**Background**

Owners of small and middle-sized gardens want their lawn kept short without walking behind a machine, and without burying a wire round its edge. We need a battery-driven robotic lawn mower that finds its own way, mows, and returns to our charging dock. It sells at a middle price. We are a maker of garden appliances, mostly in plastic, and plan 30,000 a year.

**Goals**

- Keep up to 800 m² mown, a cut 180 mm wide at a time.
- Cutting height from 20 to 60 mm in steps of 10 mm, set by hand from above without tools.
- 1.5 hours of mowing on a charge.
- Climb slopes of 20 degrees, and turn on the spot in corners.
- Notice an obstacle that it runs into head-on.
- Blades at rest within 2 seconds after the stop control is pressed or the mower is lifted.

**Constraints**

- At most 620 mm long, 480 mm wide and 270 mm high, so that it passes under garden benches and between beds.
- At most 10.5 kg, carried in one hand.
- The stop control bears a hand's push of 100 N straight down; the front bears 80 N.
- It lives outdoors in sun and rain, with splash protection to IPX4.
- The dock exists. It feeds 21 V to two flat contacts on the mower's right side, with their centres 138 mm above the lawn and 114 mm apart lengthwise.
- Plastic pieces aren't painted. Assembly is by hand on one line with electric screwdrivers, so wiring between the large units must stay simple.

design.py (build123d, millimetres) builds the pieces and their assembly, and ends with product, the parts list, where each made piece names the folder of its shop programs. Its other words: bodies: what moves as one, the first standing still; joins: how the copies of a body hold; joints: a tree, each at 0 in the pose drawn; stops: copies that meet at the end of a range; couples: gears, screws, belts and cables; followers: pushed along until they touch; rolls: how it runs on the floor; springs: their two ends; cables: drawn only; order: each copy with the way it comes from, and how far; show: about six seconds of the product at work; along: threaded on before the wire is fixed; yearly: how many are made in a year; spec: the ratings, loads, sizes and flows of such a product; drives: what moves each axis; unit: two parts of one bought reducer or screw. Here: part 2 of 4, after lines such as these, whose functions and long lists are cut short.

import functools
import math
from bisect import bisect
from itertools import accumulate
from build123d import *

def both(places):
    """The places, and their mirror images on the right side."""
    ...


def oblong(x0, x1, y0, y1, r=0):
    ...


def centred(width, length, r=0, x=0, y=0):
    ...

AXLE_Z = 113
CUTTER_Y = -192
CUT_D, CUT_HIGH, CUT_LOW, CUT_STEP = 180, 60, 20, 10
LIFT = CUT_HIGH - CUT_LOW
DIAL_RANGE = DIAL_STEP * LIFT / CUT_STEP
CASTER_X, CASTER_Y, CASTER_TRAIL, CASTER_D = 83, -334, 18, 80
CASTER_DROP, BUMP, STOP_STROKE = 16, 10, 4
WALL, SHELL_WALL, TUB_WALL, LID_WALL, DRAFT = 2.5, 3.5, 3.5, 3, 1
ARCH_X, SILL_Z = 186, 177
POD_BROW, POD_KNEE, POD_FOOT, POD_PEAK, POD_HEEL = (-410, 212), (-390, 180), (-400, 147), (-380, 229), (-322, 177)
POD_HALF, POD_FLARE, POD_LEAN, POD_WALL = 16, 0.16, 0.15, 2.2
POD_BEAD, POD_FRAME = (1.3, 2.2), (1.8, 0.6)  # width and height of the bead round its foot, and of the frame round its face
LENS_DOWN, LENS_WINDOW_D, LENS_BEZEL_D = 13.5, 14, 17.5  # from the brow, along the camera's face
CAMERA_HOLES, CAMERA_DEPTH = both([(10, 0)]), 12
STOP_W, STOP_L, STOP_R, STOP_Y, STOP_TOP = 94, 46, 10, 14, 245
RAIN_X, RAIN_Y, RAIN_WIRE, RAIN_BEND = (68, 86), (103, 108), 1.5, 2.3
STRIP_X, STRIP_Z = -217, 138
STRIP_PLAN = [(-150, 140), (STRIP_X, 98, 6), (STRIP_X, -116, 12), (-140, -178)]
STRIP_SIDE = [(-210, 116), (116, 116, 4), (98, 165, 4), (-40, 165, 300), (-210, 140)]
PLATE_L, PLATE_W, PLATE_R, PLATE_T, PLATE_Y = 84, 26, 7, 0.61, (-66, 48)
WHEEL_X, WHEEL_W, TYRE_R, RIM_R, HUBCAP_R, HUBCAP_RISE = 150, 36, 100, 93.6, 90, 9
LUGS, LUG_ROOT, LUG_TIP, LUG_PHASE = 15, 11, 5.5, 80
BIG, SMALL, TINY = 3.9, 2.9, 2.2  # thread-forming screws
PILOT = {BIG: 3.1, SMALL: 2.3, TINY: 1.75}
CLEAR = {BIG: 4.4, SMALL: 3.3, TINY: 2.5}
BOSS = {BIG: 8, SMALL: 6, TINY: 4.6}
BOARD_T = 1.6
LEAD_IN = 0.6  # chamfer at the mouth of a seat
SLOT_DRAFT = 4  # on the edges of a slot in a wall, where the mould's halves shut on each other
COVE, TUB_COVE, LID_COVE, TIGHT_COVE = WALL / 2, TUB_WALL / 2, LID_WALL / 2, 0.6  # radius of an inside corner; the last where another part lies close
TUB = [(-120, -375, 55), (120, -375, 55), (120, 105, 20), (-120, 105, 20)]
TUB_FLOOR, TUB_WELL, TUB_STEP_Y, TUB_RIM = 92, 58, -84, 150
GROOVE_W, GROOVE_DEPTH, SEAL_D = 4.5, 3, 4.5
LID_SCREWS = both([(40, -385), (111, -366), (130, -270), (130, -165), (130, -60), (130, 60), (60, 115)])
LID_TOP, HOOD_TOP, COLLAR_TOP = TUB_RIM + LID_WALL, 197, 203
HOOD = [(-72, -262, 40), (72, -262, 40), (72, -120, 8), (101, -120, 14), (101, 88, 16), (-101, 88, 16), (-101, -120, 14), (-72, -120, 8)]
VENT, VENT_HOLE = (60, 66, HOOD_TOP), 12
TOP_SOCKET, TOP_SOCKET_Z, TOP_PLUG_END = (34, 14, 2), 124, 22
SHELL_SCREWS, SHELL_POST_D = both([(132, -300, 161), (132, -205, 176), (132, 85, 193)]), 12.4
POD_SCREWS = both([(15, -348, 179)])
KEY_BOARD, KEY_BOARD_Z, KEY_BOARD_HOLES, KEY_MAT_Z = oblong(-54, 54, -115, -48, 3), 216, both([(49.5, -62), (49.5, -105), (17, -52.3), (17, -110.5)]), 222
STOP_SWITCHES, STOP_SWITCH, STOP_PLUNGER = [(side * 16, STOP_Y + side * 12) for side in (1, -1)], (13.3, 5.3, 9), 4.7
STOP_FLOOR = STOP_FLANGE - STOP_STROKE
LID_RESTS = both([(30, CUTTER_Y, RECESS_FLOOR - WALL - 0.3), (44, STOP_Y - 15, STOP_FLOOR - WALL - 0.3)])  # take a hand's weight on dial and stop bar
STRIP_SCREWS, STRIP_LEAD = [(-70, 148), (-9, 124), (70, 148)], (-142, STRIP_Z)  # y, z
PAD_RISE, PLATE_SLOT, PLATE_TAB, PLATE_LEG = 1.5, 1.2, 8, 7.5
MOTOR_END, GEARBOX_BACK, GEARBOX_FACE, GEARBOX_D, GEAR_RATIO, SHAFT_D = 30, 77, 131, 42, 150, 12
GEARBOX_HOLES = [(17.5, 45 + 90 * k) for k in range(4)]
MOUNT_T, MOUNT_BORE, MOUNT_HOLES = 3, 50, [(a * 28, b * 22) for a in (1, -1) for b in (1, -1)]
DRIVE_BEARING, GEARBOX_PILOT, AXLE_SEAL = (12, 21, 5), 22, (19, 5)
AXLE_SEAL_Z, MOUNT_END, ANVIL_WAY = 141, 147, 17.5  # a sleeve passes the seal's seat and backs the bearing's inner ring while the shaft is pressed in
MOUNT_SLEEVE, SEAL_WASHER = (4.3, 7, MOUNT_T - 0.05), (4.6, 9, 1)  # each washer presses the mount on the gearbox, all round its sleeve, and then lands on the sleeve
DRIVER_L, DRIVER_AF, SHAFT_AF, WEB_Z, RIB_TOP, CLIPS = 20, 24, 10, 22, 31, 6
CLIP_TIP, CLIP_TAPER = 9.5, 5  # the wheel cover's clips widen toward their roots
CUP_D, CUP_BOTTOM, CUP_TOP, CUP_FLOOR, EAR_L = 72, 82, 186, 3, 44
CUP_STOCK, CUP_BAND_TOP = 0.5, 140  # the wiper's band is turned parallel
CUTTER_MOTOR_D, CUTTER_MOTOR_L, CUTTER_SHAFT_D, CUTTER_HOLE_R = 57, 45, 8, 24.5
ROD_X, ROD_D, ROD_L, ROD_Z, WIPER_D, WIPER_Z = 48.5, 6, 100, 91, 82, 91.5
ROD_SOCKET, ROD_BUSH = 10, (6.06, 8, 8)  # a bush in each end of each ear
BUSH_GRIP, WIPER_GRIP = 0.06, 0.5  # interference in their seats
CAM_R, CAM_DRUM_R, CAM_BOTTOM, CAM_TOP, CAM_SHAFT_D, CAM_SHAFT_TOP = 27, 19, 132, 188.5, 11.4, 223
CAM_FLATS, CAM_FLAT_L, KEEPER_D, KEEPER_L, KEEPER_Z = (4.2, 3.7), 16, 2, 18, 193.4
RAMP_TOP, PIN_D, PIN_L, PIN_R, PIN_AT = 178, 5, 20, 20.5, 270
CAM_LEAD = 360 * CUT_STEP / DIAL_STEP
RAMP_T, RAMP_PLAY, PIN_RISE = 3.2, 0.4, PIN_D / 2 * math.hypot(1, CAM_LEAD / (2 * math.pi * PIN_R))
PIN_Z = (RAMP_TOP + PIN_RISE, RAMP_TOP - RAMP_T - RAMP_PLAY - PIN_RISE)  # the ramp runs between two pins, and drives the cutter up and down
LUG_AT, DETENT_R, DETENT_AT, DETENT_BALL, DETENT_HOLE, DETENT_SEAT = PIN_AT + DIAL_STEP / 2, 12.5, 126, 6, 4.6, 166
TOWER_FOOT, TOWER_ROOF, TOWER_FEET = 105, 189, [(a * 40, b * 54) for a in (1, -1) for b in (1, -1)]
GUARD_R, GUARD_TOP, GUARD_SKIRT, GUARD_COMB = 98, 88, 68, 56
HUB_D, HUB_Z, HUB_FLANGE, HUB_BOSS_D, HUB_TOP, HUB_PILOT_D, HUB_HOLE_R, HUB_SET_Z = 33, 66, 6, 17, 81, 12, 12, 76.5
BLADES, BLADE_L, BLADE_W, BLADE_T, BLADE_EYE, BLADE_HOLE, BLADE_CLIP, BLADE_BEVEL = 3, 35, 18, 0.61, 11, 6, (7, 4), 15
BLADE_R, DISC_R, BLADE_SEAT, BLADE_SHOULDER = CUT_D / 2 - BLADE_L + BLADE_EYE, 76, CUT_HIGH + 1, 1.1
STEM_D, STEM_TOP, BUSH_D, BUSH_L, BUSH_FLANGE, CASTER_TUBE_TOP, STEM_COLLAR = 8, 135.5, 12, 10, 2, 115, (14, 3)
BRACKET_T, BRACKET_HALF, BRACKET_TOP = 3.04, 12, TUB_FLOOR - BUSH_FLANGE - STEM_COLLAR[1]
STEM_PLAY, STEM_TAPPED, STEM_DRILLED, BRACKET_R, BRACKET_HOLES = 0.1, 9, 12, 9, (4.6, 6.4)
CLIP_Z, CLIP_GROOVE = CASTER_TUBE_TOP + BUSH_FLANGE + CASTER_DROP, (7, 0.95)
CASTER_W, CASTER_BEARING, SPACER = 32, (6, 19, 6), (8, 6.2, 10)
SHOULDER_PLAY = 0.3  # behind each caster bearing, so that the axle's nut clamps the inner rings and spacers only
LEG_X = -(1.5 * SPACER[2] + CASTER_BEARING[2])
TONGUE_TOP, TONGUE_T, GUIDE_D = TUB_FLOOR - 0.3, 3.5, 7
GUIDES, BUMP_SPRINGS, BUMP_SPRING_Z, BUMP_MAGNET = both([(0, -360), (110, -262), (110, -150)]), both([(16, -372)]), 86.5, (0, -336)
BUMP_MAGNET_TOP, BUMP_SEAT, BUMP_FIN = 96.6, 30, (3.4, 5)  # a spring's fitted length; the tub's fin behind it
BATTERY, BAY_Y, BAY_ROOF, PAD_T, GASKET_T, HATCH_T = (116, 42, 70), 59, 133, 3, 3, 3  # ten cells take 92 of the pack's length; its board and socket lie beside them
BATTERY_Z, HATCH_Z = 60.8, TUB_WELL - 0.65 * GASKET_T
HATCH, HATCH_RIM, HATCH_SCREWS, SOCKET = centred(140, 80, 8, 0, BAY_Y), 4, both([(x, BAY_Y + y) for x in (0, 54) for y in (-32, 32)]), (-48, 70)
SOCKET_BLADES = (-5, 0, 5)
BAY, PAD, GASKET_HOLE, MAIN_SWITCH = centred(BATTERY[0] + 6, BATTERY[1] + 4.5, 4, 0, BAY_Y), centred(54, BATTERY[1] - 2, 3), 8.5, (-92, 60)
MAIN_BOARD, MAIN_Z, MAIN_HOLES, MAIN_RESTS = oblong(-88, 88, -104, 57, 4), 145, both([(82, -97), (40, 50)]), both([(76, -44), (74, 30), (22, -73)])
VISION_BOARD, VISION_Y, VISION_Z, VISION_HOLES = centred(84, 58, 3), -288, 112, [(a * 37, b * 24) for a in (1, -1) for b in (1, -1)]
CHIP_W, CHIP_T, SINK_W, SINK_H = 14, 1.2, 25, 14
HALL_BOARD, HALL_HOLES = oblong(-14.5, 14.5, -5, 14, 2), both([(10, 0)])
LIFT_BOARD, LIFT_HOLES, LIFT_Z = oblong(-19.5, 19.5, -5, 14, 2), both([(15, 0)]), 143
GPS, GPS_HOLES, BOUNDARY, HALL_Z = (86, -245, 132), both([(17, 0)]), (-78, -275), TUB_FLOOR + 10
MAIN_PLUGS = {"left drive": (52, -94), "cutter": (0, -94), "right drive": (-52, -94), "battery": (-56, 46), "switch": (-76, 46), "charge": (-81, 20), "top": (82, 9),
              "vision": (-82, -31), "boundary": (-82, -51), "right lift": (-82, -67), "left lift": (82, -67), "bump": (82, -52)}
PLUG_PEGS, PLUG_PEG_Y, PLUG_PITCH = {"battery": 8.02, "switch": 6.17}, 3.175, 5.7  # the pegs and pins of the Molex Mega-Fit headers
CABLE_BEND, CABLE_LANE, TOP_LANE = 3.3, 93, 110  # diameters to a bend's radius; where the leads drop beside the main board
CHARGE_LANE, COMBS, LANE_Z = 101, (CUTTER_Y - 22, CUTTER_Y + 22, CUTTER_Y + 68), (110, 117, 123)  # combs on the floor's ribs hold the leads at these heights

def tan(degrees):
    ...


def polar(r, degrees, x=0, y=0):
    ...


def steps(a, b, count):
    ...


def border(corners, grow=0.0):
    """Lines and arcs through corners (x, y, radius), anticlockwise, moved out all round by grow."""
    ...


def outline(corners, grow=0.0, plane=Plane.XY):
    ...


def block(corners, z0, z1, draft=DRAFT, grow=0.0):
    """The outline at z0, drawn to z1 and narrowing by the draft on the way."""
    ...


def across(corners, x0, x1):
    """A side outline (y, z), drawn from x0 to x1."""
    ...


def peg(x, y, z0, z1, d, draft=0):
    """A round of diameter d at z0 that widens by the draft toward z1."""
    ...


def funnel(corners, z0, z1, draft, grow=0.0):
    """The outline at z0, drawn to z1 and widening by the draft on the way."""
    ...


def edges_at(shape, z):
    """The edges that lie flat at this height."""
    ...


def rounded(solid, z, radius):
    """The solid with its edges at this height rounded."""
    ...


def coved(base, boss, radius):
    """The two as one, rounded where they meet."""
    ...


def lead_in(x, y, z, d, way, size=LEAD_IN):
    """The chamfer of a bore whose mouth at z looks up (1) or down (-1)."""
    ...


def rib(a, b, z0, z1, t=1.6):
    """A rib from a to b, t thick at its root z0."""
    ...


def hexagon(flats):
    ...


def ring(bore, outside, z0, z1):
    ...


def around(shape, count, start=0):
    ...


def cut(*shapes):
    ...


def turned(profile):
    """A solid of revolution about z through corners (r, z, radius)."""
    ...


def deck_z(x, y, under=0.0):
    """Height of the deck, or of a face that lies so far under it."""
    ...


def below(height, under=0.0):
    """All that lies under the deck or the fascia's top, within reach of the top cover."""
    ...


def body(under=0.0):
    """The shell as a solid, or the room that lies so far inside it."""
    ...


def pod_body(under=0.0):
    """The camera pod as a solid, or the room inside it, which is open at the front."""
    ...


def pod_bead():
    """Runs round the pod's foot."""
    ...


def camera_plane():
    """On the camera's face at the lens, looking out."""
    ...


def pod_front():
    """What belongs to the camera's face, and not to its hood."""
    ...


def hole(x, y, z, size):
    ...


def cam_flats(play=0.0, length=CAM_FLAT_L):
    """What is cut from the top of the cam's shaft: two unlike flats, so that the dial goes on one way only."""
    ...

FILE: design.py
def rain_corners():
    """The electrode's centre line (x, z): a staple whose back stands 0.8 clear of the cover."""
    back = [(x, deck_z(x, RAIN_Y[0], -RAIN_WIRE / 2 - 0.8)) for x in RAIN_X]
    return [(back[0][0], back[0][1] - 10), *back, (back[1][0], back[1][1] - 10)]


def make_rain_electrode():
    with BuildPart() as electrode:
        with BuildLine() as path:
            FilletPolyline([(x, 0, z) for x, z in rain_corners()], radius=RAIN_BEND)
        with BuildSketch(Plane((rain_corners()[0][0], 0, rain_corners()[0][1]))):
            Circle(RAIN_WIRE / 2)
        sweep(path=path.line)
    return electrode.part


def make_camera_hood():
    room = pod_body(POD_WALL)
    with BuildPart() as hood:
        add([pod_body(), pod_bead()])
        cut(room.fillet(POD_WALL / 2, [edge for edge in room.edges() if abs(edge.center().X) > 1 and edge.center().Z > POD_HEEL[1]]))
        cut(pod_front(), below(deck_z, -0.2))
        add([peg(x, y, z, 225, BOSS[SMALL], DRAFT) & pod_body(POD_WALL / 2) for x, y, z in POD_SCREWS])
        cut(*[peg(x, y, z, z + 9, PILOT[SMALL]) for x, y, z in POD_SCREWS])
    return hood.part


def make_camera_face():
    """Drawn along the camera's axis."""
    back = camera_plane().location.inverse()
    knee = LENS_DOWN - math.dist(POD_BROW, POD_KNEE)
    spread = POD_HALF + POD_FLARE * (POD_KNEE[0] - POD_BROW[0]) + POD_LEAN * (POD_BROW[1] - POD_KNEE[1])
    panel = [(-spread, knee, 3), (spread, knee, 3), (POD_HALF, LENS_DOWN, 3), (-POD_HALF, LENS_DOWN, 3)]
    with BuildPart() as face:
        add(back * (((pod_body() + pod_bead()) & pod_front()) - below(deck_z, -0.5)))
        cut(funnel(panel, -POD_FRAME[1], 1, 20, -POD_FRAME[0]) - peg(0, 0, 1, -1, LENS_BEZEL_D - 0.7, 20))
        chin = across([(POD_KNEE[0] + 2.4, POD_KNEE[1] - 1), (POD_FOOT[0] + 2.4, POD_FOOT[1]), (-370, POD_FOOT[1]), (-370, POD_KNEE[1] + 10)], -50, 50)
        cut((back * chin) & block(oblong(-20, 20, knee - 19, knee - 2, 2), -30, 0))  # cored from behind
        add([peg(x, y, -CAMERA_DEPTH, -1, BOSS[TINY], DRAFT) for x, y in CAMERA_HOLES])
        cut(peg(0, 0, -1, 0, LENS_WINDOW_D + 0.4), peg(0, 0, -WALL, 0, 12.3), *[peg(x, y, -CAMERA_DEPTH, -WALL, PILOT[TINY]) for x, y in CAMERA_HOLES])
    return face.part


def plate_tabs():
    return [y + way * (PLATE_L - PLATE_T) / 2 for y in PLATE_Y for way in (1, -1)]


def make_charging_strip():
    sideways = Plane.YZ.location  # a side outline's (y, z), drawn along x

    def shape(under):
        plan, side = block(STRIP_PLAN, 100, 180, 0, -under), sideways * block(STRIP_SIDE, -150 + under, STRIP_X - 5, 2, -under)
        solid = (plan & side).solid()
        return solid.fillet(COVE, new_edges(plan, side, combined=solid).filter_by(lambda edge: edge.bounding_box().min.X < -ARCH_X)) if under else solid
    with BuildPart() as strip:
        add(shape(0))
        add([sideways * block(centred(PLATE_L - 5, PLATE_W + 1, PLATE_R, y, STRIP_Z), STRIP_X + 1, STRIP_X - PAD_RISE, 0) for y in PLATE_Y])
        add([sideways * block(centred(24, 3, 1, sum(PLATE_Y) / 2, STRIP_Z + 8 * k), STRIP_X + 1, STRIP_X - 1, 0) for k in (-1.5, -0.5, 0.5, 1.5)])
        cut(shape(WALL))
        add([sideways * peg(y, z, -200, STRIP_X + 1, BOSS[SMALL], DRAFT) for y, z in STRIP_SCREWS])
        cut(Pos(-0.15, 0, 0) * body())
        cut(*[sideways * peg(y, z, -200, STRIP_X + 1.6, PILOT[SMALL]) for y, z in STRIP_SCREWS],
            *[sideways * block(centred(PLATE_SLOT, PLATE_TAB + 0.4, 0, y, STRIP_Z), STRIP_X + 4, STRIP_X - 4, 0) for y in plate_tabs()])
    return strip.part


def make_charging_plate():
    """Its tabs point down, through the strip, and take the lead."""
    half, r = PLATE_L / 2, PLATE_T
    with BuildPart() as plate:
        add(block(centred(PLATE_L - 4, PLATE_W, PLATE_R), 0, PLATE_T, 0))
        bent = [(half - r, -PLATE_LEG), (half, -PLATE_LEG), (half, r, 2 * r), (-half, r, 2 * r), (-half, -PLATE_LEG), (r - half, -PLATE_LEG), (r - half, 0, r), (half - r, 0, r)]
        extrude(outline(bent, plane=Plane.XZ), PLATE_TAB / 2, both=True)
    return plate.part


# ================================================================ wheels
def make_wheel_hub():
    inner, seat = HUBCAP_R + 1.1, HUBCAP_R + 0.2
    with BuildPart() as hub:
        add(turned([(inner + 0.4, 0), (RIM_R + 0.3, 0), (RIM_R - 0.3, WHEEL_W), (seat + 0.25, WHEEL_W), (seat, WEB_Z + WALL), (CLEAR[BIG] / 2 + 0.55, WEB_Z + WALL),
                    (CLEAR[BIG] / 2 + 0.55, WEB_Z), (inner, WEB_Z)]))
        add(funnel(hexagon(DRIVER_AF + 5.5), WEB_Z - DRIVER_L, WEB_Z + 1, 0.6))
        add([*around(rib((14, 0), (inner + 1, 0), WEB_Z + 1, 8, 1.9), 12, 15), *around(rib((22, 0), (inner + 0.5, 0), WEB_Z + 1, RIB_TOP, 1.6), CLIPS, 30)])
        cut(funnel(hexagon(DRIVER_AF + 0.1), WEB_Z, 0, 0.6), peg(0, 0, WEB_Z, WEB_Z + WALL, 5.5))
        cut(*around(block(oblong(HUBCAP_R - 6, 99, -7, 7), WEB_Z, WEB_Z + WALL, 0) & peg(0, 0, 0, WHEEL_W, 2 * seat), CLIPS))  # windows for the cover's clips
    return hub.part


def make_wheel_tread():
    middle, tip = WHEEL_W / 2, math.sqrt(AXLE_Z ** 2 - (LUG_TIP / 2) ** 2)
    lug = [(TYRE_R - 2, -LUG_ROOT / 2 - 0.4), (tip, -LUG_TIP / 2, 0.8), (tip, LUG_TIP / 2, 0.8), (TYRE_R - 2, LUG_ROOT / 2 + 0.4)]
    with BuildPart() as tread:
        add(turned([(RIM_R + 0.3, 0), (TYRE_R - 0.3, 0), (TYRE_R, middle), (TYRE_R - 0.3, WHEEL_W), (RIM_R - 0.3, WHEEL_W)]))
        add([*around(block(lug, middle, WHEEL_W, 0.6), LUGS), *around(block(lug, middle, 0, 0.6), LUGS, 180 / LUGS)])
    return tread.part


def make_wheel_cover():
    def dome(under):
        r, top = HUBCAP_R - under, WHEEL_W + HUBCAP_RISE - under
        with BuildPart() as shape:
            with BuildSketch(Plane.XZ):
                with BuildLine():
                    crown = TangentArc((0, top), (r - 0.1, WHEEL_W - 0.8 * under), tangent=(1, 0))
                    Polyline(crown @ 1, (r, RIB_TOP - under), (0, RIB_TOP - under), crown @ 0)
                make_face()
            revolve(axis=Axis.Z)
            sweep_out = rounded(funnel([(-11, 10, 10), (-24, -80), (2, -80), (13, 10, 11)], -under, 8, 52, under * 0.35), -under, 1 + under)
            cut(*around(Pos(66, 0, WHEEL_W + 0.5) * Rot(0, 0, -14) * Rot(-4, 7, 0) * sweep_out, 3))
            if under:
                fillet(shape.faces().sort_by_distance((0, 0, top))[0].edges(), under / 2)
        return shape.part
    barb = [(HUBCAP_R - 1.8, WEB_Z - 3.5), (HUBCAP_R - 0.4, WEB_Z - 3.5), (HUBCAP_R + 0.8, WEB_Z - 0.8), (HUBCAP_R + 0.8, WEB_Z - 0.05), (HUBCAP_R + 0.15, WEB_Z - 0.05),
            (HUBCAP_R, RIB_TOP), (HUBCAP_R - 2, RIB_TOP)]
    tab = [*barb[:2], (HUBCAP_R + 0.15, WEB_Z - 2.3), *barb[-2:]]  # takes the gate, whose stub stands 1 clear of the hub
    taper = funnel(centred(40, CLIP_TIP, 0, HUBCAP_R), WEB_Z - 4, RIB_TOP + 1, CLIP_TAPER)
    with BuildPart() as cover:
        add(dome(0))
        cut(dome(2))
        add([Rot(0, 0, 360 * k / CLIPS) * (Rot(0, 0, 180) * turned(barb if k else tab) & taper) for k in range(CLIPS)])
    return cover.part


def make_caster_shell():
    """Half of a caster wheel; two are welded rim to rim."""
    r, half, seat, face = CASTER_D / 2, CASTER_W / 2, CASTER_BEARING[1] / 2, SPACER[2] / 2 - SHOULDER_PLAY
    web = SPACER[0] / 2 + 0.3  # holds the spacer in line for the axle
    with BuildPart() as shell:
        add(turned([(r - WALL, 0), (r, 0), (r - 0.6, half - 1, 13), (seat + 7, half), (seat + 6.5, half - 3.5), (seat + LEAD_IN, half - 3.5), (seat, half - 3.5 - LEAD_IN), (seat - 0.05, face),
                    (seat - 2, face), (seat - 2.1, 1.5), (web + LEAD_IN, 1.5), (web, 1.5 - LEAD_IN), (web, 0), (seat + 0.5, 0), (seat + 0.6, face - WALL), (seat + WALL, face - WALL), (seat + WALL + 0.1, half - 6), (seat + 8.6, half - 6), (seat + 9, half - WALL - 0.1),
                    (r - 0.6 - WALL, half - 1 - WALL, 10.5)]))
        add(around(rib((seat + 2.2, 0), (seat + 7.5, 0), half - 4.5, half - 1, 1.4), 8))
        # A peg and a hole locate it on the other half
        add([boss & turned([(0, 0), (r - 1, 0), (r - 1.6, half - 2, 12), (0, half - 2)]) for boss in around(peg(0, r - 7, 0, half, 5.5, DRAFT), 2)])
        add(peg(0, r - 7, -3, 1, 2.7, DRAFT))
        cut(peg(0, 7 - r, 4, 0, 2.9, DRAFT))
    return shell.part


# ================================================================ chassis
def tub_body(under=0.0):
    step = across([(-400, 40), (TUB_STEP_Y + under + 1, 40), (TUB_STEP_Y + under - 0.8, TUB_FLOOR + under, 4 + under), (-400, TUB_FLOOR + under)], -150, 150)
    solid = (block(TUB, TUB_RIM, TUB_WELL + under, DRAFT, -under) - step).solid()
    corners = [edge for edge in solid.edges() if edge.bounding_box().max.Z < TUB_RIM - 1 and abs(edge.center().X) > 1 or edge.center().Z < TUB_WELL + under + 0.1]
    return solid.fillet(TUB_COVE + TUB_WALL - under, corners)


def post(x, y, root, top, size):
    """A screw post that is cored from its root, with a blind hole in its top: the post, and what is cut from it."""
    depth = min(3 * size + 0.3 * (size == SMALL), top - root - 1.4)
    cores = [peg(x, y, top - depth, top, PILOT[size])]
    if top - root > depth + 8:
        cores.append(peg(x, y, top - depth - 2, root, BOSS[size] - 2.9, 2))
    return peg(x, y, top, root + 1, BOSS[size], 2), cores


def rest(x, y, root, top):
    """A cored post that something bears on: the post, and what is cut from it."""
    return peg(x, y, top, root + 1, 6, 2), [peg(x, y, top - WALL, root, 3, 2)]


def comb(side, y):
    """Stands on a floor rib; its slots grip the leads."""
    slots = [(CABLE_LANE, 2.6, LANE_Z[0] - 1.5), (CHARGE_LANE, 1.6, LANE_Z[2] - 4) if side < 0 else (TOP_LANE, 4, LANE_Z[2] - 4)]
    return rib((side * (CABLE_LANE - 6), y), (side * (slots[1][0] + 4.5), y), TUB_FLOOR + 2, LANE_Z[2] + 4, 2.6) - [funnel(centred(width, 6, 0, side * x, y), low, 130, 0.55) for x, width, low in slots]


def bay(grow=0.0):
    return block(BAY, TUB_WELL + bool(grow), BAY_ROOF + grow, DRAFT, grow)


def battery_guides():
    """Ribs in the bay that close in on the pack toward its top."""
    fins = [block(centred(*size, 0, x, BAY_Y + y), BAY_ROOF + 1, BAY_ROOF - 45, 0.5) for x, y, size in ((0, 0, (BATTERY[0] + 22, 2)), (-25, 0, (2, 60)), (25, 0, (2, 60)))]
    room = funnel(centred(*BATTERY[:2], 0, 0, BAY_Y), BAY_ROOF + 2, TUB_WELL, 0.5, 0.3)
    return [fin - room for fin in fins]


@functools.cache
def make_plain_tub():
    floor, groove_floor, guide_end = TUB_FLOOR + TUB_WALL, TUB_RIM - GROOVE_DEPTH, TONGUE_TOP - TONGUE_T - 0.2
    posts = [post(x, y + CUTTER_Y, TUB_FLOOR, TOWER_FOOT, BIG) for x, y in TOWER_FEET]
    posts += [post(x, y, TUB_FLOOR if y < TUB_STEP_Y else BAY_ROOF, MAIN_Z, SMALL) for x, y in MAIN_HOLES]
    posts += [post(x, y + VISION_Y, TUB_FLOOR, VISION_Z, SMALL) for x, y in VISION_HOLES]
    posts += [post(x + dx, y, TUB_FLOOR, HALL_Z, SMALL) for x, y in (BUMP_MAGNET, BOUNDARY) for dx, _ in HALL_HOLES]
    posts += [post(GPS[0] + dx, GPS[1], TUB_FLOOR, GPS[2], SMALL) for dx, _ in GPS_HOLES]
    posts += [post(x + dx, y, TUB_FLOOR, LIFT_Z, SMALL) for x, y in both([(CASTER_X, CASTER_Y)]) for dx, _ in LIFT_HOLES]
    posts += [rest(x, y, TUB_WELL, MAIN_Z) for x, y in MAIN_RESTS]
    tunnel = lambda grow: funnel(oblong(-5.6, 5.6, BUMP_MAGNET[1] - 5.6, BUMP_MAGNET[1] + BUMP + 5.6, 4), BUMP_MAGNET_TOP + 0.7 + grow, TUB_FLOOR + bool(grow), DRAFT, grow)
    casters, seat = both([(CASTER_X, CASTER_Y)]), BUSH_D / 2 - 0.04
    fin = [(0, TUB_FLOOR + 1), (0.1, BUMP_SPRING_Z - 4.2), (2, BUMP_SPRING_Z - 6.5), (BUMP_FIN[1] - 0.2, BUMP_SPRING_Z - 6.5), (BUMP_FIN[1], TUB_FLOOR + 1)]
    fin = across(fin, -3, 3) & block(centred(BUMP_FIN[0], 20), TUB_FLOOR + 1, 75, 0.6)
    with BuildPart() as tub:
        add([tub_body(), block(TUB, TUB_RIM, groove_floor - WALL, DRAFT, GROOVE_W + WALL), *[peg(x, y, TUB_RIM - 13, TUB_RIM, BOSS[BIG], DRAFT) for x, y in LID_SCREWS]])
        cut(tub_body(TUB_WALL), block(TUB, groove_floor, TUB_RIM, 0, GROOVE_W) - block(TUB, groove_floor, TUB_RIM, 0))
        add([bay(WALL), tunnel(2.2), *[comb(side, y) for side in (1, -1) for y in COMBS], *[p for p, _ in posts], *[peg(x, y, TUB_WELL + 11, TUB_WELL + 1, 10, DRAFT) for x, y in HATCH_SCREWS]])
        # Cutter collar, rod sockets, caster tubes with their ribs, floor ribs
        add([peg(0, CUTTER_Y, WIPER_Z + 7, TUB_FLOOR + 1, WIPER_D + 5, DRAFT), peg(0, CUTTER_Y, WIPER_Z - WALL, TUB_FLOOR + 1, WIPER_D + 4, DRAFT),
             *[peg(x, CUTTER_Y, z, TUB_FLOOR + 1, ROD_D + 5.6, DRAFT) for x in (ROD_X, -ROD_X) for z in (ROD_Z + ROD_SOCKET, ROD_Z - WALL)],
             *[peg(x, y, CASTER_TUBE_TOP, TUB_FLOOR + 1, BUSH_D + 4.6, 0.6) for x, y in casters]])
        add([rib(polar(7, a, x, y), polar(24, a, x, y), floor - 1, floor + 10, 2) for x, y in casters for a in (45, 135, 225, 315)]
            + [rib((side * 58, y), (side * 117.6, y), floor - 1, floor + 9, 2.2) for side in (1, -1) for y in COMBS]
            + [rib((x, TUB_STEP_Y + 2.5), (x, BAY_Y - 24), TUB_WELL + 1, TUB_WELL + 20, 2.4) for x in (-44, -12, 12, 44)])
        # Guides and spring seats for the bumper
        add([*[peg(x, y, guide_end, TUB_FLOOR + 1, GUIDE_D) for x, y in GUIDES], *[peg(x, y, TUB_FLOOR + 10, TUB_FLOOR + 1, BOSS[BIG], DRAFT) for x, y in GUIDES],
             *[Pos(x, y + BUMP_SEAT) * fin for x, y in BUMP_SPRINGS]])
        cut(bay() - battery_guides(), block(centred(16.3, 8.3, 0, *SOCKET), BAY_ROOF - 1, BAY_ROOF + 4, 0), tunnel(0), *[core for _, cores in posts for core in cores], *[peg(x, y, TUB_RIM - 11.3, TUB_RIM, PILOT[BIG]) for x, y in LID_SCREWS],
            *[peg(x, y, TUB_WELL, TUB_WELL + 9, 5) for x, y in HATCH_SCREWS], *[peg(x, y, guide_end, TUB_FLOOR + 9, PILOT[BIG]) for x, y in GUIDES],
            peg(0, CUTTER_Y, WIPER_Z, WIPER_Z + 8, WIPER_D - WIPER_GRIP) + peg(0, CUTTER_Y, 80, WIPER_Z + 1, CUP_D + 4) + lead_in(0, CUTTER_Y, WIPER_Z + 7, WIPER_D - WIPER_GRIP, 1),
            *[peg(x, CUTTER_Y, ROD_Z, ROD_Z + ROD_SOCKET, ROD_D + 0.1, 0.55) + lead_in(x, CUTTER_Y, ROD_Z + ROD_SOCKET, ROD_D + 0.3, 1, 1) for x in (ROD_X, -ROD_X)],
            *[Pos(x, y) * turned([(0, TUB_FLOOR), (seat + LEAD_IN, TUB_FLOOR), (seat, TUB_FLOOR + LEAD_IN), (seat, TUB_FLOOR + BUSH_L), (5, TUB_FLOOR + BUSH_L), (5.25, CASTER_TUBE_TOP - BUSH_L),
                                  (seat, CASTER_TUBE_TOP - BUSH_L), (seat, CASTER_TUBE_TOP - LEAD_IN), (seat + LEAD_IN, CASTER_TUBE_TOP), (0, CASTER_TUBE_TOP)]) for x, y in casters],
            block(centred(12.9, 19.2, 0, *MAIN_SWITCH), TUB_WELL, TUB_WELL + TUB_WALL, 0) + block(centred(19, 25, 2, *MAIN_SWITCH), TUB_WELL + WALL, TUB_WELL + TUB_WALL, 0))
    return tub.part


def axle(side):
    """Where a drive unit lies: its z runs outward along the axle, and its y is up."""
    return Plane((0, 0, AXLE_Z), x_dir=(0, side, 0), z_dir=(side, 0, 0)).location


def tub_port():
    """The collar and bosses on the tub's side for a motor mount, and what is bored out of them."""
    wall = TUB[1][0] - 1.8
    seats = [peg(0, 0, GEARBOX_FACE, wall, MOUNT_BORE + 7, DRAFT), *[peg(x, y, GEARBOX_FACE, wall, BOSS[BIG], DRAFT) for x, y in MOUNT_HOLES]]
    bores = [peg(0, 0, wall - 4, GEARBOX_FACE, MOUNT_BORE - 0.1, 0.6) + peg(0, 0, GEARBOX_FACE - 3, GEARBOX_FACE, MOUNT_BORE + 2.8) + lead_in(0, 0, GEARBOX_FACE, MOUNT_BORE + 2.8, 1),
             *[peg(x, y, GEARBOX_FACE - 11, GEARBOX_FACE, PILOT[BIG]) for x, y in MOUNT_HOLES]]
    return seats, bores


def top_socket_place():
    """On the tub's front wall, looking out."""
    return Pos(0, TUB[0][1] + (TUB_RIM - TOP_SOCKET_Z) * tan(DRAFT), TOP_SOCKET_Z) * Rot(90 + DRAFT, 0, 0)


def top_socket_hole():
    return Pos(top_socket_place().position) * Rot(90, 0, 0) * funnel(centred(*TOP_SOCKET), -TUB_WALL - 1, 50, DRAFT, 0.1)


def make_tub():
    seats, bores = tub_port()
    with BuildPart() as tub:
        add(make_plain_tub())
        add([axle(side) * seat for side in (1, -1) for seat in seats])
        cut(*[axle(side) * bore for side in (1, -1) for bore in bores], top_socket_hole())
    return tub.part


def make_lid():
    def hood(under):
        plan = [(x, y, r + 3) for x, y, r in HOOD]
        return rounded(block(plan, TUB_RIM + (not under), HOOD_TOP - under, 3, -under), HOOD_TOP - under, LID_COVE + LID_WALL - under)
    # The shell's screws go up through hollow posts that stand outside the seal
    posts = [(peg(x, y, z, TUB_RIM, SHELL_POST_D, DRAFT), [peg(x, y, z - WALL, TUB_RIM, SHELL_POST_D - 4.2, DRAFT) + hole(x, y, z, BIG)]) for x, y, z in SHELL_SCREWS]
    posts += [rest(x, y, HOOD_TOP - LID_WALL, z) for x, y, z in LID_RESTS]
    spigot = block(TUB, TUB_RIM + 1, TUB_RIM - 4, 6, -TUB_WALL - 0.1) - block(TUB, TUB_RIM - 4, TUB_RIM + 1, 2, -TUB_WALL - 2.1)  # finds the tub's rim
    with BuildPart() as lid:
        add(coved(block(TUB, TUB_RIM, LID_TOP, 0, GROOVE_W + WALL), hood(0), LID_COVE))
        cut(hood(LID_WALL))
        fillet(lid.faces().sort_by(Axis.Z)[0].inner_wires()[0].edges(), LID_COVE + LID_WALL)
        add([*[peg(x, y, TUB_RIM, LID_TOP, 10) for x, y in LID_SCREWS], *[block(centred(22, 28, 8, x - math.copysign(3, x), y), TUB_RIM, LID_TOP, 0) for x, y, _ in SHELL_SCREWS]])
        add([*[p for p, _ in posts], peg(0, CUTTER_Y, COLLAR_TOP, HOOD_TOP - 1, 18.5, DRAFT), spigot])
        add([rib((-113, y), (113, y), TUB_RIM + 1, TUB_RIM - 6) for y in (-275, -305)] + [rib((x, -368), (x, -275), TUB_RIM + 1, TUB_RIM - 5) for x in (-45, 45)]
            + [rib((-97, y), (97, y), HOOD_TOP - 2, HOOD_TOP - 10) for y in (-80, -12, 52)])
        cut(*[core for _, cores in posts for core in cores], *[hole(x, y, TUB_RIM, BIG) for x, y in LID_SCREWS],
            peg(0, CUTTER_Y, HOOD_TOP - LID_WALL, COLLAR_TOP, CAM_SHAFT_D + 0.3) + peg(0, CUTTER_Y, COLLAR_TOP - 2.8, COLLAR_TOP, CAM_SHAFT_D + 3), peg(0, CUTTER_Y, HOOD_TOP - LID_WALL, KEEPER_Z + 1.8, KEEPER_L + 3),
            lead_in(0, CUTTER_Y, KEEPER_Z + 1.8, CAM_SHAFT_D + 0.3, -1, 1), lead_in(0, CUTTER_Y, COLLAR_TOP, CAM_SHAFT_D + 3, 1, 0.4), peg(*VENT[:2], HOOD_TOP - LID_WALL, HOOD_TOP, VENT_HOLE))
    return lid.part

def make_battery_hatch():
    with BuildPart() as hatch:
        add(block(HATCH, HATCH_Z, HATCH_Z - HATCH_T - HATCH_RIM))
        cut(block(HATCH, HATCH_Z - HATCH_T - HATCH_RIM, HATCH_Z - HATCH_T, DRAFT, -2.4))
        add([*[peg(x, y, HATCH_Z - 1, TUB_WELL, 8) for x, y in HATCH_SCREWS], *[rib((-BATTERY[0] / 2, BAY_Y + y), (BATTERY[0] / 2, BAY_Y + y), HATCH_Z - 1, BATTERY_Z - 0.75 * PAD_T, 2) for y in (-18, -9, 0, 9, 18)]])
        cut(*[peg(x, y, HATCH_Z - HATCH_T, TUB_WELL, 4.5) for x, y in HATCH_SCREWS])
    return hatch.part


def make_hatch_gasket():
    with BuildPart() as gasket:
        add(block(HATCH, 0, GASKET_T, 0))
        cut(block(BAY, 0, GASKET_T, 0), *[peg(x, y, 0, GASKET_T, GASKET_HOLE) for x, y in HATCH_SCREWS])
    return gasket.part


def make_battery_pad():
    with BuildPart() as pad:
        add(block(PAD, 0, PAD_T, 0))
    return pad.part


def make_motor_mount():
    face, seat = GEARBOX_FACE + MOUNT_T, DRIVE_BEARING[1]
    spigot = turned([(GEARBOX_D / 2 + 0.9, GEARBOX_FACE - 11), (MOUNT_BORE / 2 - 0.9, GEARBOX_FACE - 11), (MOUNT_BORE / 2 - 0.3, GEARBOX_FACE - 10), (MOUNT_BORE / 2 - 0.2, GEARBOX_FACE),
                     (GEARBOX_D / 2 + 0.7, GEARBOX_FACE)])
    with BuildPart() as mount:
        add(block(centred(68, 56, 6), GEARBOX_FACE, face, 0))
        add([spigot, peg(0, 0, MOUNT_END, face, seat + 5.2, DRAFT)])
        fillet([edge for z in (GEARBOX_FACE, face) for edge in edges_at(mount.part, z) if edge.is_closed], TIGHT_COVE)
        add(around(rib((12, 0), (26, 0), face - 1, face + 7, 2), 4))
        cut(peg(0, 0, face, GEARBOX_FACE, GEARBOX_PILOT + 0.25, 2), peg(0, 0, face + DRIVE_BEARING[2], face, seat - 0.1, 0.56), peg(0, 0, face, MOUNT_END, ANVIL_WAY),
            peg(0, 0, AXLE_SEAL_Z, MOUNT_END, AXLE_SEAL[0] - 0.3, DRAFT), *[hole(x, y, face, BIG) for x, y in MOUNT_HOLES],
            lead_in(0, 0, face, seat, -1, 0.4), lead_in(0, 0, MOUNT_END, AXLE_SEAL[0] - 0.1, 1),
            *[peg(*polar(*place), GEARBOX_FACE, face, MOUNT_SLEEVE[1] - 0.04) for place in GEARBOX_HOLES],
            *[peg(*polar(*place), face, MOUNT_END, SEAL_WASHER[1] + 0.4, DRAFT) for place in GEARBOX_HOLES])
    return mount.part


def make_wheel_driver():
    """Takes the shaft's hexagon to the larger one of the plastic hub. Its bore has no chamfer, so that either end seats on the shaft's shoulder."""
    outside, bore, edge, land = [(*corner, 1.2) for corner in hexagon(DRIVER_AF)], [(*corner, 0.3) for corner in hexagon(SHAFT_AF + 0.15)], 0.4, 0.25
    ends = ((edge, 0), (DRIVER_L - edge, DRIVER_L))  # each chamfer ends in a land, which keeps the punches' rims blunt
    with BuildPart() as driver:
        add([block(outside, edge, DRIVER_L - edge, 0), *[block(outside, z0, z1, 45, -land) for z0, z1 in ends]])
        cut(block(bore, 0, DRIVER_L, 0))
    return driver.part


# ================================================================ cutter, drawn about its own axis
@functools.cache
def make_plain_cup():
    """As moulded, with stock on the wiper's band and its bush seats cored undersize."""
    ears, seat = CUP_TOP - EAR_L, CUP_BOTTOM + CUP_FLOOR + 4
    with BuildPart() as cup:
        add(peg(0, 0, CUP_BOTTOM, CUP_TOP, CUP_D + CUP_STOCK, 0.55))
        add([*[peg(x, 0, ears, CUP_TOP, ROD_BUSH[1] + 4.4, 0.6) for x in (ROD_X, -ROD_X)], *around(rib((CUP_D / 2 - 1, 0), (ROD_X - 5, 0), CUP_TOP, ears, 3.6), 2),
             Rot(0, 0, PIN_AT) * block(oblong(CUP_D / 2 - 1, PIN_R + PIN_L, -4.8, 4.8), CUP_TOP, PIN_Z[1] - 5)])
        cut(peg(0, 0, seat, CUP_TOP + 1, CUP_D - 2 * WALL, 0.55) + peg(0, 0, CUP_BOTTOM + CUP_FLOOR, seat + 1, CUTTER_MOTOR_D + 3.2, DRAFT) + lead_in(0, 0, seat, CUTTER_MOTOR_D + 3.3, 1, 1),
            peg(0, 0, CUP_BOTTOM, CUP_BOTTOM + 4, 25.3), *[peg(x, 0, ears, CUP_TOP, ROD_BUSH[1] - 1.3, 0.6) for x in (ROD_X, -ROD_X)],
            *around(peg(CUTTER_HOLE_R, 0, CUP_BOTTOM, CUP_BOTTOM + 4, 4.5), 6), funnel(oblong(-4, 4, 25, 45), CUP_BAND_TOP + 2, CUP_TOP, SLOT_DRAFT))
    return cup.part


def pin_places():
    """A follower pin lies along z of each of these places."""
    return [Rot(0, 0, PIN_AT) * Pos(PIN_R, 0, z) * Rot(0, 90, 0) for z in PIN_Z]


def pin_holes():
    r, mouth = (PIN_D - 0.03) / 2, PIN_L - 0.7
    return [place * turned([(0, 8), (r, 8), (r, mouth), (r + LEAD_IN, mouth + LEAD_IN), (r + LEAD_IN, 60), (0, 60)]) for place in pin_places()]


def make_motor_cup():
    r = CUP_D / 2
    with BuildPart() as cup:
        add(make_plain_cup())
        cut(*pin_holes(), turned([(r - 1, CUP_BOTTOM), (r + 3, CUP_BOTTOM), (r + 3, CUP_BAND_TOP), (r, CUP_BAND_TOP), (r, CUP_BOTTOM + 1)]))
        cut(*[peg(x, 0, CUP_TOP - EAR_L, CUP_TOP, ROD_BUSH[1]) + lead_in(x, 0, CUP_TOP, ROD_BUSH[1], 1, 0.4) + lead_in(x, 0, CUP_TOP - EAR_L, ROD_BUSH[1], -1, 0.4) for x in (ROD_X, -ROD_X)])
    return cup.part


@functools.cache
def make_plain_cam():
    """As moulded, without the hole for its keeper pin."""
    def ramp(under, before, past, draft):
        """All that lies under the ramp's top, or so far below it; it runs on by so many degrees before and past the dial's turn."""
        sections = []
        for s in steps(0, 1, 26):
            at = PIN_AT - DIAL_RANGE - before + s * (before + DIAL_RANGE + past)
            top, low = RAMP_TOP + (at - PIN_AT) * CAM_LEAD / 360 - under, CAM_BOTTOM - 3 - under
            skew, inside, outside = (2 * s - 1) * (top - low) * tan(draft), 13 - under, 32 + under
            sections.append(Rot(0, 0, at) * Wire.make_polygon([(inside, skew, low), (outside, skew, low), (outside, 0, top), (inside, 0, top)]))
        return Solid.make_loft(sections)
    detent = polar(DETENT_R, DETENT_AT)
    run_out = Rot(0, 0, PIN_AT) * funnel([(CAM_R + 3, 0), (CAM_R + 3, 16), (10, 16), (10, 12)], CAM_BOTTOM, CAM_TOP, DRAFT, -1)  # slants the ramp's upper end
    with BuildPart() as cam:
        add(coved(peg(0, 0, CAM_TOP, CAM_BOTTOM, 2 * CAM_DRUM_R, 0.8), peg(0, 0, CAM_SHAFT_TOP, CAM_TOP - 1, CAM_SHAFT_D - 0.65, 0.55), TIGHT_COVE))
        add((ramp(0, 15, 20, DRAFT) & peg(0, 0, CAM_TOP, CAM_BOTTOM, 2 * CAM_R, 0.6)) - run_out)
        fillet(cam.edges(Select.NEW).filter_by(lambda edge: edge.bounding_box().size.Z > 1), TIGHT_COVE)
        add(Rot(0, 0, LUG_AT) * block(oblong(CAM_DRUM_R - 1, CAM_R, -2, 2), CAM_BOTTOM, CAM_TOP, 0.55))  # meets the tower's end stops
        fillet(cam.edges(Select.NEW).filter_by(lambda edge: edge.bounding_box().size.Z > 1), COVE)
        cut(rounded(peg(0, 0, CAM_TOP - WALL, CAM_BOTTOM - 1, 2 * (CAM_DRUM_R - WALL), DRAFT), CAM_TOP - WALL, COVE))
        cut(ramp(RAMP_T, 22, 21, SLOT_DRAFT))  # leaves the ramp as a flange on the drum's helical edge
        add(peg(*detent, DETENT_SEAT - 2, CAM_TOP - 1, DETENT_BALL + 4.2, 0.6))
        cut(peg(*detent, DETENT_SEAT, CAM_TOP, DETENT_BALL + 0.15, 0.6), peg(0, 0, CAM_SHAFT_TOP - 13, CAM_TOP - WALL, 5, 0.6), peg(0, 0, CAM_SHAFT_TOP - 11, CAM_SHAFT_TOP, PILOT[BIG] - 0.1, 0.6), *cam_flats())
        cut(turned([(CAM_SHAFT_D / 2 - 1, CAM_SHAFT_TOP), (CAM_SHAFT_D / 2 + 1, CAM_SHAFT_TOP - 2), (CAM_SHAFT_D / 2 + 1, CAM_SHAFT_TOP)]))  # lead-in
    return cam.part


def keeper_place():
    """The pin that keeps the cam on the tower while the dial is off lies along z of this place."""
    return Pos(0, KEEPER_L / 2, KEEPER_Z) * Rot(90, 0, 0)


def make_height_cam():
    with BuildPart() as cam:
        add(make_plain_cam())
        cut(keeper_place() * peg(0, 0, 0, KEEPER_L, KEEPER_D))
    return cam.part


def make_tower():
    plan, top, mouth = centred(126, 99, 45), TOWER_ROOF + 3, CUP_TOP + 0.5
    with BuildPart() as tower:
        add([rounded(block(plan, TOWER_FOOT, top), top, COVE + WALL), *[block(oblong(x - 6.5, x + 6.5, *sorted((y * 0.7, y * 1.13)), 4), TOWER_FOOT, TOWER_FOOT + WALL, 0) for x, y in TOWER_FEET]])
        cut(rounded(block(plan, TOWER_FOOT, TOWER_ROOF, DRAFT, -WALL), TOWER_ROOF, COVE))
        add([Rot(0, 0, at) * block(oblong(CAM_DRUM_R + 1.5, CAM_R + 4, *sorted((way * 1.5, way * 4.3))), TOWER_ROOF - 4.5, TOWER_ROOF + 1, 0)
             for at, way in ((LUG_AT, -1), (LUG_AT + DIAL_RANGE, 1))])  # end stops
        add([peg(x, 0, z, top - 1, ROD_D + 4.6, DRAFT) for x in (ROD_X, -ROD_X) for z in (top + 1.2, mouth)])
        add([peg(x, y, TOWER_FOOT - WALL, TOWER_FOOT, BOSS[BIG] + 4, DRAFT) - peg(x, y, TOWER_FOOT, TOWER_FOOT - WALL, BOSS[BIG] + 0.2, 10) for x, y in TOWER_FEET])  # find the tub's posts
        cut(peg(0, 0, TOWER_ROOF, top, CAM_SHAFT_D + 0.3) + lead_in(0, 0, TOWER_ROOF, CAM_SHAFT_D + 0.3, -1), *[hole(x, y, TOWER_FOOT, BIG) for x, y in TOWER_FEET],
            *[peg(x, 0, mouth, ROD_Z + ROD_L + 0.1, ROD_D + 0.2) + lead_in(x, 0, mouth, ROD_D + 0.2, -1, 1) for x in (ROD_X, -ROD_X)],
            funnel(oblong(-5.2, 5.2, -57, -43), PIN_Z[0] + 4, TOWER_FOOT, SLOT_DRAFT),  # the follower pins are pressed in through this slot
            *around(peg(DETENT_R, 0, TOWER_ROOF, top, DETENT_HOLE), LIFT // CUT_STEP + 1, DETENT_AT), funnel(oblong(-6.8, 6.8, 43, 57), 168, TOWER_FOOT, SLOT_DRAFT))
    return tower.part


def make_guard():
    r, skirt = GUARD_R, GUARD_R - WALL
    tooth = turned([(skirt + 0.35, GUARD_COMB), (r - 0.25, GUARD_COMB), (r, GUARD_SKIRT), (skirt, GUARD_SKIRT)]) & block(oblong(90, 105, -2, 2), GUARD_SKIRT, GUARD_COMB)
    bore = HUB_D / 2 + 1.3
    with BuildPart() as guard:
        add(turned([(bore, HUB_Z + 3), (bore + 1.6, HUB_Z + 3), (bore + 1.85, CUP_BOTTOM - WALL), (45, CUP_BOTTOM - WALL), (62, GUARD_TOP - WALL), (skirt - 0.4, GUARD_TOP - WALL, 2), (skirt, GUARD_SKIRT),
                    (r, GUARD_SKIRT), (r - 0.4, GUARD_TOP, 4), (61.5, GUARD_TOP), (44.5, CUP_BOTTOM), (bore + 0.2, CUP_BOTTOM)]))
        add([Rot(0, 0, side + 7 * k) * tooth for side in (0, 180) for k in range(-6, 7)])
        cut(*around(peg(CUTTER_HOLE_R, 0, CUP_BOTTOM - WALL, CUP_BOTTOM, 8.2), 3), *around(peg(CUTTER_HOLE_R, 0, CUP_BOTTOM - WALL, CUP_BOTTOM, 4.5), 3, 60))
    return guard.part


def make_disc_hub():
    bore, flange = CUTTER_SHAFT_D / 2, HUB_Z + HUB_FLANGE
    with BuildPart() as hub:
        add(turned([(bore, HUB_Z - WALL), (HUB_PILOT_D / 2 - 0.5, HUB_Z - WALL), (HUB_PILOT_D / 2, HUB_Z - WALL + 0.5), (HUB_PILOT_D / 2, HUB_Z), (HUB_D / 2, HUB_Z), (HUB_D / 2, flange),
                    (HUB_BOSS_D / 2, flange), (HUB_BOSS_D / 2, HUB_TOP - 0.5), (HUB_BOSS_D / 2 - 0.5, HUB_TOP), (bore + 0.4, HUB_TOP), (bore, HUB_TOP - 0.4)]))
        cut(*around(peg(HUB_HOLE_R, 0, HUB_Z, flange, 4), 3, 60), Pos(0, 0, HUB_SET_Z) * Rot(0, 90, 0) * peg(0, 0, 0, HUB_BOSS_D, 4))
    return hub.part


def make_disc():
    under = HUB_Z - WALL
    with BuildPart() as disc:
        add(turned([(HUB_PILOT_D / 2 + 0.1, under), (DISC_R, under, 2), (DISC_R + 0.2, HUB_Z + 5), (DISC_R - 2, HUB_Z + 5), (DISC_R - 2.2, HUB_Z), (33.2, HUB_Z), (33, HUB_Z + 8), (31.4, HUB_Z + 8),
                    (31.2, HUB_Z), (HUB_PILOT_D / 2 + 0.1, HUB_Z)]))
        add([*around(peg(BLADE_R, 0, BLADE_SEAT, under + 1, 11, DRAFT), BLADES), *around(peg(BLADE_R, 0, BLADE_SEAT + 9, under + 1, 10, DRAFT), BLADES),
             *around(rib((32.3, 0), (DISC_R - 1, 0), HUB_Z - 1, HUB_Z + 3.5), 2 * BLADES, 30)])
        cut(*around(peg(BLADE_R, 0, BLADE_SEAT, BLADE_SEAT + 9, 5), BLADES), *around(peg(HUB_HOLE_R, 0, under, HUB_Z, 4.5), 3, 60))
    return disc.part


def blade_outline():
    """About its pivot, pointing along x; the corners beside the eye are clipped."""
    half, tip = BLADE_W / 2, BLADE_L - BLADE_EYE
    return [(-BLADE_EYE, BLADE_CLIP[1] - half), (BLADE_CLIP[0] - BLADE_EYE, -half), (tip, -half), (tip, half), (BLADE_CLIP[0] - BLADE_EYE, half), (-BLADE_EYE, half - BLADE_CLIP[1])]


def make_blade():
    half = BLADE_W / 2
    with BuildPart() as blade:
        add(block(blade_outline(), 0, BLADE_T, 0))
        cut(peg(0, 0, 0, BLADE_T, BLADE_HOLE), *[across([(way * half, 0), (way * half, 1), (way * (half - 1 / tan(BLADE_BEVEL)), 1)], -BLADE_L, BLADE_L) for way in (1, -1)])
    return blade.part


# ================================================================ casters and springs
def make_caster_bracket():
    """About the swivel axis."""
    t, half, low = BRACKET_T, BRACKET_HALF, BRACKET_TOP - 2 * BRACKET_T
    with BuildPart() as bracket:
        extrude(outline([(LEG_X + t, BRACKET_TOP - t), (LEG_X + t, BRACKET_TOP), (LEG_X - t, BRACKET_TOP, 2 * t - 0.001), (LEG_X - t, low), (LEG_X, low), (LEG_X, BRACKET_TOP - t, t - 0.001)], plane=Plane.XZ), half, both=True)
        add([block([(LEG_X + t, -half), (half, -half, BRACKET_R), (half, half, BRACKET_R), (LEG_X + t, half)], BRACKET_TOP - t, BRACKET_TOP, 0), across(bracket_leg(low), LEG_X - t, LEG_X)])
        cut(peg(0, 0, low, BRACKET_TOP, BRACKET_HOLES[0]), Pos(LEG_X, CASTER_TRAIL, CASTER_D / 2) * Rot(0, 90, 0) * peg(0, 0, -t, 0, BRACKET_HOLES[1]))
    return bracket.part


def bracket_leg(top):
    """The leg's outline (y, z) from its bend down round the axle."""
    y, z, half = CASTER_TRAIL, CASTER_D / 2, BRACKET_HALF
    return [(-half, top), (-half, top - 12, 8), (y - 7, z - 11, 9), (y + 11, z - 11, 9), (y + 11, z + 6, 8), (half, top - 9, 8), (half, top)]


def make_caster_stem():
    r, collar, groove = (STEM_D - STEM_PLAY) / 2, STEM_COLLAR[0] / 2, CLIP_GROOVE[0] / 2
    with BuildPart() as stem:
        add(turned([(2, BRACKET_TOP), (collar, BRACKET_TOP), (collar, BRACKET_TOP + STEM_COLLAR[1]), (r, BRACKET_TOP + STEM_COLLAR[1]), (r, CLIP_Z), (groove, CLIP_Z), (groove, CLIP_Z + CLIP_GROOVE[1]),
                    (r, CLIP_Z + CLIP_GROOVE[1]), (r, STEM_TOP - 0.5), (r - 0.5, STEM_TOP), (0, STEM_TOP),
                    (0, BRACKET_TOP + STEM_DRILLED + 1), (1.65, BRACKET_TOP + STEM_DRILLED), (1.65, BRACKET_TOP + STEM_TAPPED), (2, BRACKET_TOP + STEM_TAPPED)]))
    return stem.part


def make_caster_spacer():
    with BuildPart() as spacer:
        add(ring(SPACER[1], SPACER[0], 0, SPACER[2]))
    return spacer.part


# outside diameter, wire, active coils, free length, fitted length
BUMPER_SPRING, STOP_SPRING, DETENT_SPRING = (8, 0.8, 12, 37, BUMP_SEAT), (13, 0.9, 6, 36, STOP_TOP - WALL - STOP_FLOOR), (5.8, 0.9, 8, 21.2, 18.8)


def coil(outside, wire, coils, free, fitted):
    with BuildPart() as spring:
        add(ring(outside - 2 * wire, outside, 0, fitted))
    return spring.part


def make_bumper_spring():
    return coil(*BUMPER_SPRING)


def make_stop_spring():
    return coil(*STOP_SPRING)


def make_detent_spring():
    return coil(*DETENT_SPRING)


# ================================================================ boards and heat sink
def bare_board(corners, holes):
    with BuildPart() as board:
        add(block(corners, 0, BOARD_T, 0))
        cut(*[peg(x, y, 0, BOARD_T, 3.2) for x, y in holes])
    return board.part


def make_main_board():
    pegs = [(MAIN_PLUGS[name][0] + side * reach, MAIN_PLUGS[name][1] - PLUG_PEG_Y) for name, reach in PLUG_PEGS.items() for side in (1, -1)]
    with BuildPart() as board:
        add(bare_board(MAIN_BOARD, MAIN_HOLES))
        cut(*[peg(x, y, 0, BOARD_T, 3) for x, y in pegs])
    return board.part


def make_vision_board():
    return bare_board(VISION_BOARD, VISION_HOLES)


def make_keypad_board():
    return bare_board(KEY_BOARD, KEY_BOARD_HOLES)


def make_hall_board():
    return bare_board(HALL_BOARD, HALL_HOLES)


def make_lift_board():
    return bare_board(LIFT_BOARD, LIFT_HOLES)


def sink_section():
    """Across the fins of the extrusion: (y, z)."""
    half, fins, fin, base = SINK_W / 2, 6, 1.5, 2.5
    pitch, corners = (SINK_W - fin) / (fins - 1), [(-half, 0), (half, 0)]
    for k in range(fins):
        y = half - k * pitch
        corners += [(y, base)] * (k > 0) + [(y, SINK_H), (y - fin, SINK_H)] + [(y - fin, base)] * (k < fins - 1)
    return corners


def make_heat_sink():
    with BuildPart() as sink:
        add(across(sink_section(), -SINK_W / 2, SINK_W / 2))
    return sink.part


def bought(*solids, less=()):
    with BuildPart() as part:
        add(list(solids))
        if less:
            cut(*less)
    return part.part


def cross_recess(d, top):
    return [block(centred(*sides), top, top - 0.45 * d, 0) for sides in ((d, 0.22 * d), (0.22 * d, d))]


def make_tapping_screw(d, length):
    top = 0.83 * d
    return bought(turned([(0, -length), (0.1 * d, -length), (d / 2, 0.8 * d - length), (d / 2, 0), (0.95 * d, 0), (0.95 * d, 0.48 * d), (0.62 * d, top), (0, top)]), less=cross_recess(d, top))


def shank(d, length):
    return [(0, -length), (0.38 * d, -length), (d / 2, 0.12 * d - length)]


def make_button_screw(d, length):
    top = 0.55 * d
    head = [(d / 2, 0), (0.95 * d - 0.1 * (d > 5), 0), (0.95 * d - 0.1 * (d > 5), 0.1 * d), (0.75 * d, 0.35 * d), (0.42 * d, top), (0, top)]
    return bought(turned(shank(d, length) + head), less=[block(hexagon(0.62 * d), top, 0.2 * d, 0)])


def make_blade_screw():
    """Its shoulder seats on the disc and leaves the blade free."""
    neck, top = BLADE_HOLE / 2 - 0.2, BLADE_SHOULDER + 2.2
    return bought(turned([*shank(4, 10 - top), (2, 0), (neck, 0), (neck, BLADE_SHOULDER), (4.5, BLADE_SHOULDER), (4.5, top - 1), (3.3, top), (0, top)]), less=[block(hexagon(2.5), top, top - 2, 0)])


def make_set_screw(d, length):
    return bought(turned([*shank(d, length), (d / 2, 0), (0, 0)]), less=[block(hexagon(d / 2), 0, -0.5 * d, 0)])


def make_lock_nut(d, flats, height):
    return bought(block(hexagon(flats), 0, 0.74 * height, 0), peg(0, 0, 0.74 * height, height, flats - 0.6, -21), less=[peg(0, 0, 0, height, d)])


def make_ring(bore, outside, height):
    return bought(ring(bore, outside, 0, height))


def make_round(d, length):
    edge = min(0.1 * d, 0.1 * length)
    return bought(turned([(0, 0), (d / 2 - edge, 0), (d / 2, edge), (d / 2, length - edge), (d / 2 - edge, length), (0, length)]))


def make_insert():
    return bought(ring(4, 5, -8, 0))


def make_e_clip():
    return bought(ring(CLIP_GROOVE[0], 14, 0, 0.9), less=[block(oblong(0, 8, -3, 3), 0, 0.9, 0)])


def make_bearing_ring(sizes, outer):
    bore, outside, width = sizes
    race = bore + 0.32 * (outside - bore)
    return bought(ring(race + 0.2, outside, 0, width) if outer else ring(bore, race, 0, width))


def make_o_ring(bore, cord):
    return bought(Solid.make_torus((bore + cord) / 2, cord / 2))


def make_lip_seal(shaft, outside, width):
    r, lip = outside / 2, shaft / 2 - 0.1
    return bought(turned([(r - 1.3, 0), (r, 0), (r, width), (lip + 1.2, width), (lip, width * 0.35), (lip + 1.1, width * 0.25), (lip + 2, width - 1.3), (r - 1.3, width - 1.3)]))


def make_bush():
    return bought(ring(STEM_D, BUSH_D, 0, BUSH_L), ring(STEM_D, BUSH_D + 4, -BUSH_FLANGE, 0))


def make_top_socket():
    """A rib in its mouth keys the plug, whose barbs catch in two windows."""
    (width, height, _), back = TOP_SOCKET, -TUB_WALL - 0.05
    lug = across([(height / 2 - 1, back), (height / 2 + 0.7, back), (height / 2 - 1, back - 6)], -5, 5)
    mouth = block(centred(width - 4, height - 4), 3, 12, 0) - block(oblong(5, 7, 0, height), 3, 12, 0)
    return bought(block(centred(*TOP_SOCKET), -12, 12, 0), block(centred(*TOP_SOCKET), 0, 2, 0, 2), *around(lug, 2), less=[mouth, block(centred(6.4, height + 1), 5, 8.05, 0)])


def make_top_plug():
    width, height, _ = TOP_SOCKET
    barb = across([(height / 2 - 3, 5.2), (height / 2 - 1.4, 8), (height / 2 - 3, 8)], -3, 3)
    return bought(block(centred(width - 4.1, height - 4.1), 3.2, 12, 0), block(centred(*TOP_SOCKET), 12, TOP_PLUG_END, 0), *around(barb, 2), less=[block(oblong(4.9, 7.1, -0.1, height), 3, 12, 0)])


def make_stop_switch():
    return bought(block(centred(*STOP_SWITCH[:2]), 0, STOP_SWITCH[2], 0), less=[peg(0, 0, 0.8, STOP_SWITCH[2], 3.05)])


def make_stop_plunger():
    return bought(peg(0, 0, 0.8 + STOP_PLUNGER, STOP_SWITCH[2] + STOP_PLUNGER, 3))


def make_lid_seal():
    way = Wire(border(TUB, GROOVE_W / 2))
    return bought(Solid.sweep(Face(Wire.make_circle(SEAL_D / 2, Plane(way @ 0, z_dir=way % 0))), way))


def make_tube_cap():
    r, roof = BUSH_D / 2 + 2.15, STEM_TOP + 4
    return bought(turned([(r, CASTER_TUBE_TOP - 8), (r + 1.2, CASTER_TUBE_TOP - 8), (r + 1.2, roof + 1.2, 1.5), (0, roof + 1.2), (0, roof), (r, roof)]))


def socket_blades(z0, z1):
    return [block(centred(0.8, 5, 0, SOCKET[0] + x, SOCKET[1]), z0, z1, 0) for x in SOCKET_BLADES]


def make_battery_socket():
    top = BAY_ROOF + WALL + 0.05
    lugs = [across([(SOCKET[1] + way * 4, top), (SOCKET[1] + way * 4.7, top), (SOCKET[1] + way * 4, top + 3)], SOCKET[0] - 3, SOCKET[0] + 3) for way in (1, -1)]
    return bought(block(centred(16, 8, 0, *SOCKET), BAY_ROOF, top + 5, 0), block(centred(19, 11, 1, *SOCKET), BAY_ROOF - 1.5, BAY_ROOF, 0), *lugs, *socket_blades(BAY_ROOF - 10, BAY_ROOF - 1.5))


def make_vent():
    r, under = VENT_HOLE / 2 - 0.1, -LID_WALL - 0.05
    return bought(turned([(r - 1.2, under - 4), (r - 0.3, under - 4), (r + 0.5, under), (r, under), (r, 0), (8, 0), (8, 5), (0, 5), (0, 1), (r - 1.2, 1)]))


def make_gearbox():
    return bought(peg(0, 0, GEARBOX_BACK, GEARBOX_FACE, GEARBOX_D), peg(0, 0, GEARBOX_FACE, GEARBOX_FACE + MOUNT_T, GEARBOX_PILOT),
                  less=[peg(0, 0, GEARBOX_BACK + 2, GEARBOX_FACE - 12, GEARBOX_D - 8), peg(0, 0, GEARBOX_BACK, GEARBOX_FACE + MOUNT_T, SHAFT_D + 0.1), peg(0, 0, GEARBOX_FACE + 2, GEARBOX_FACE + MOUNT_T, 17),
                        *[peg(*polar(*place), GEARBOX_FACE - 10, GEARBOX_FACE, 4) for place in GEARBOX_HOLES]])
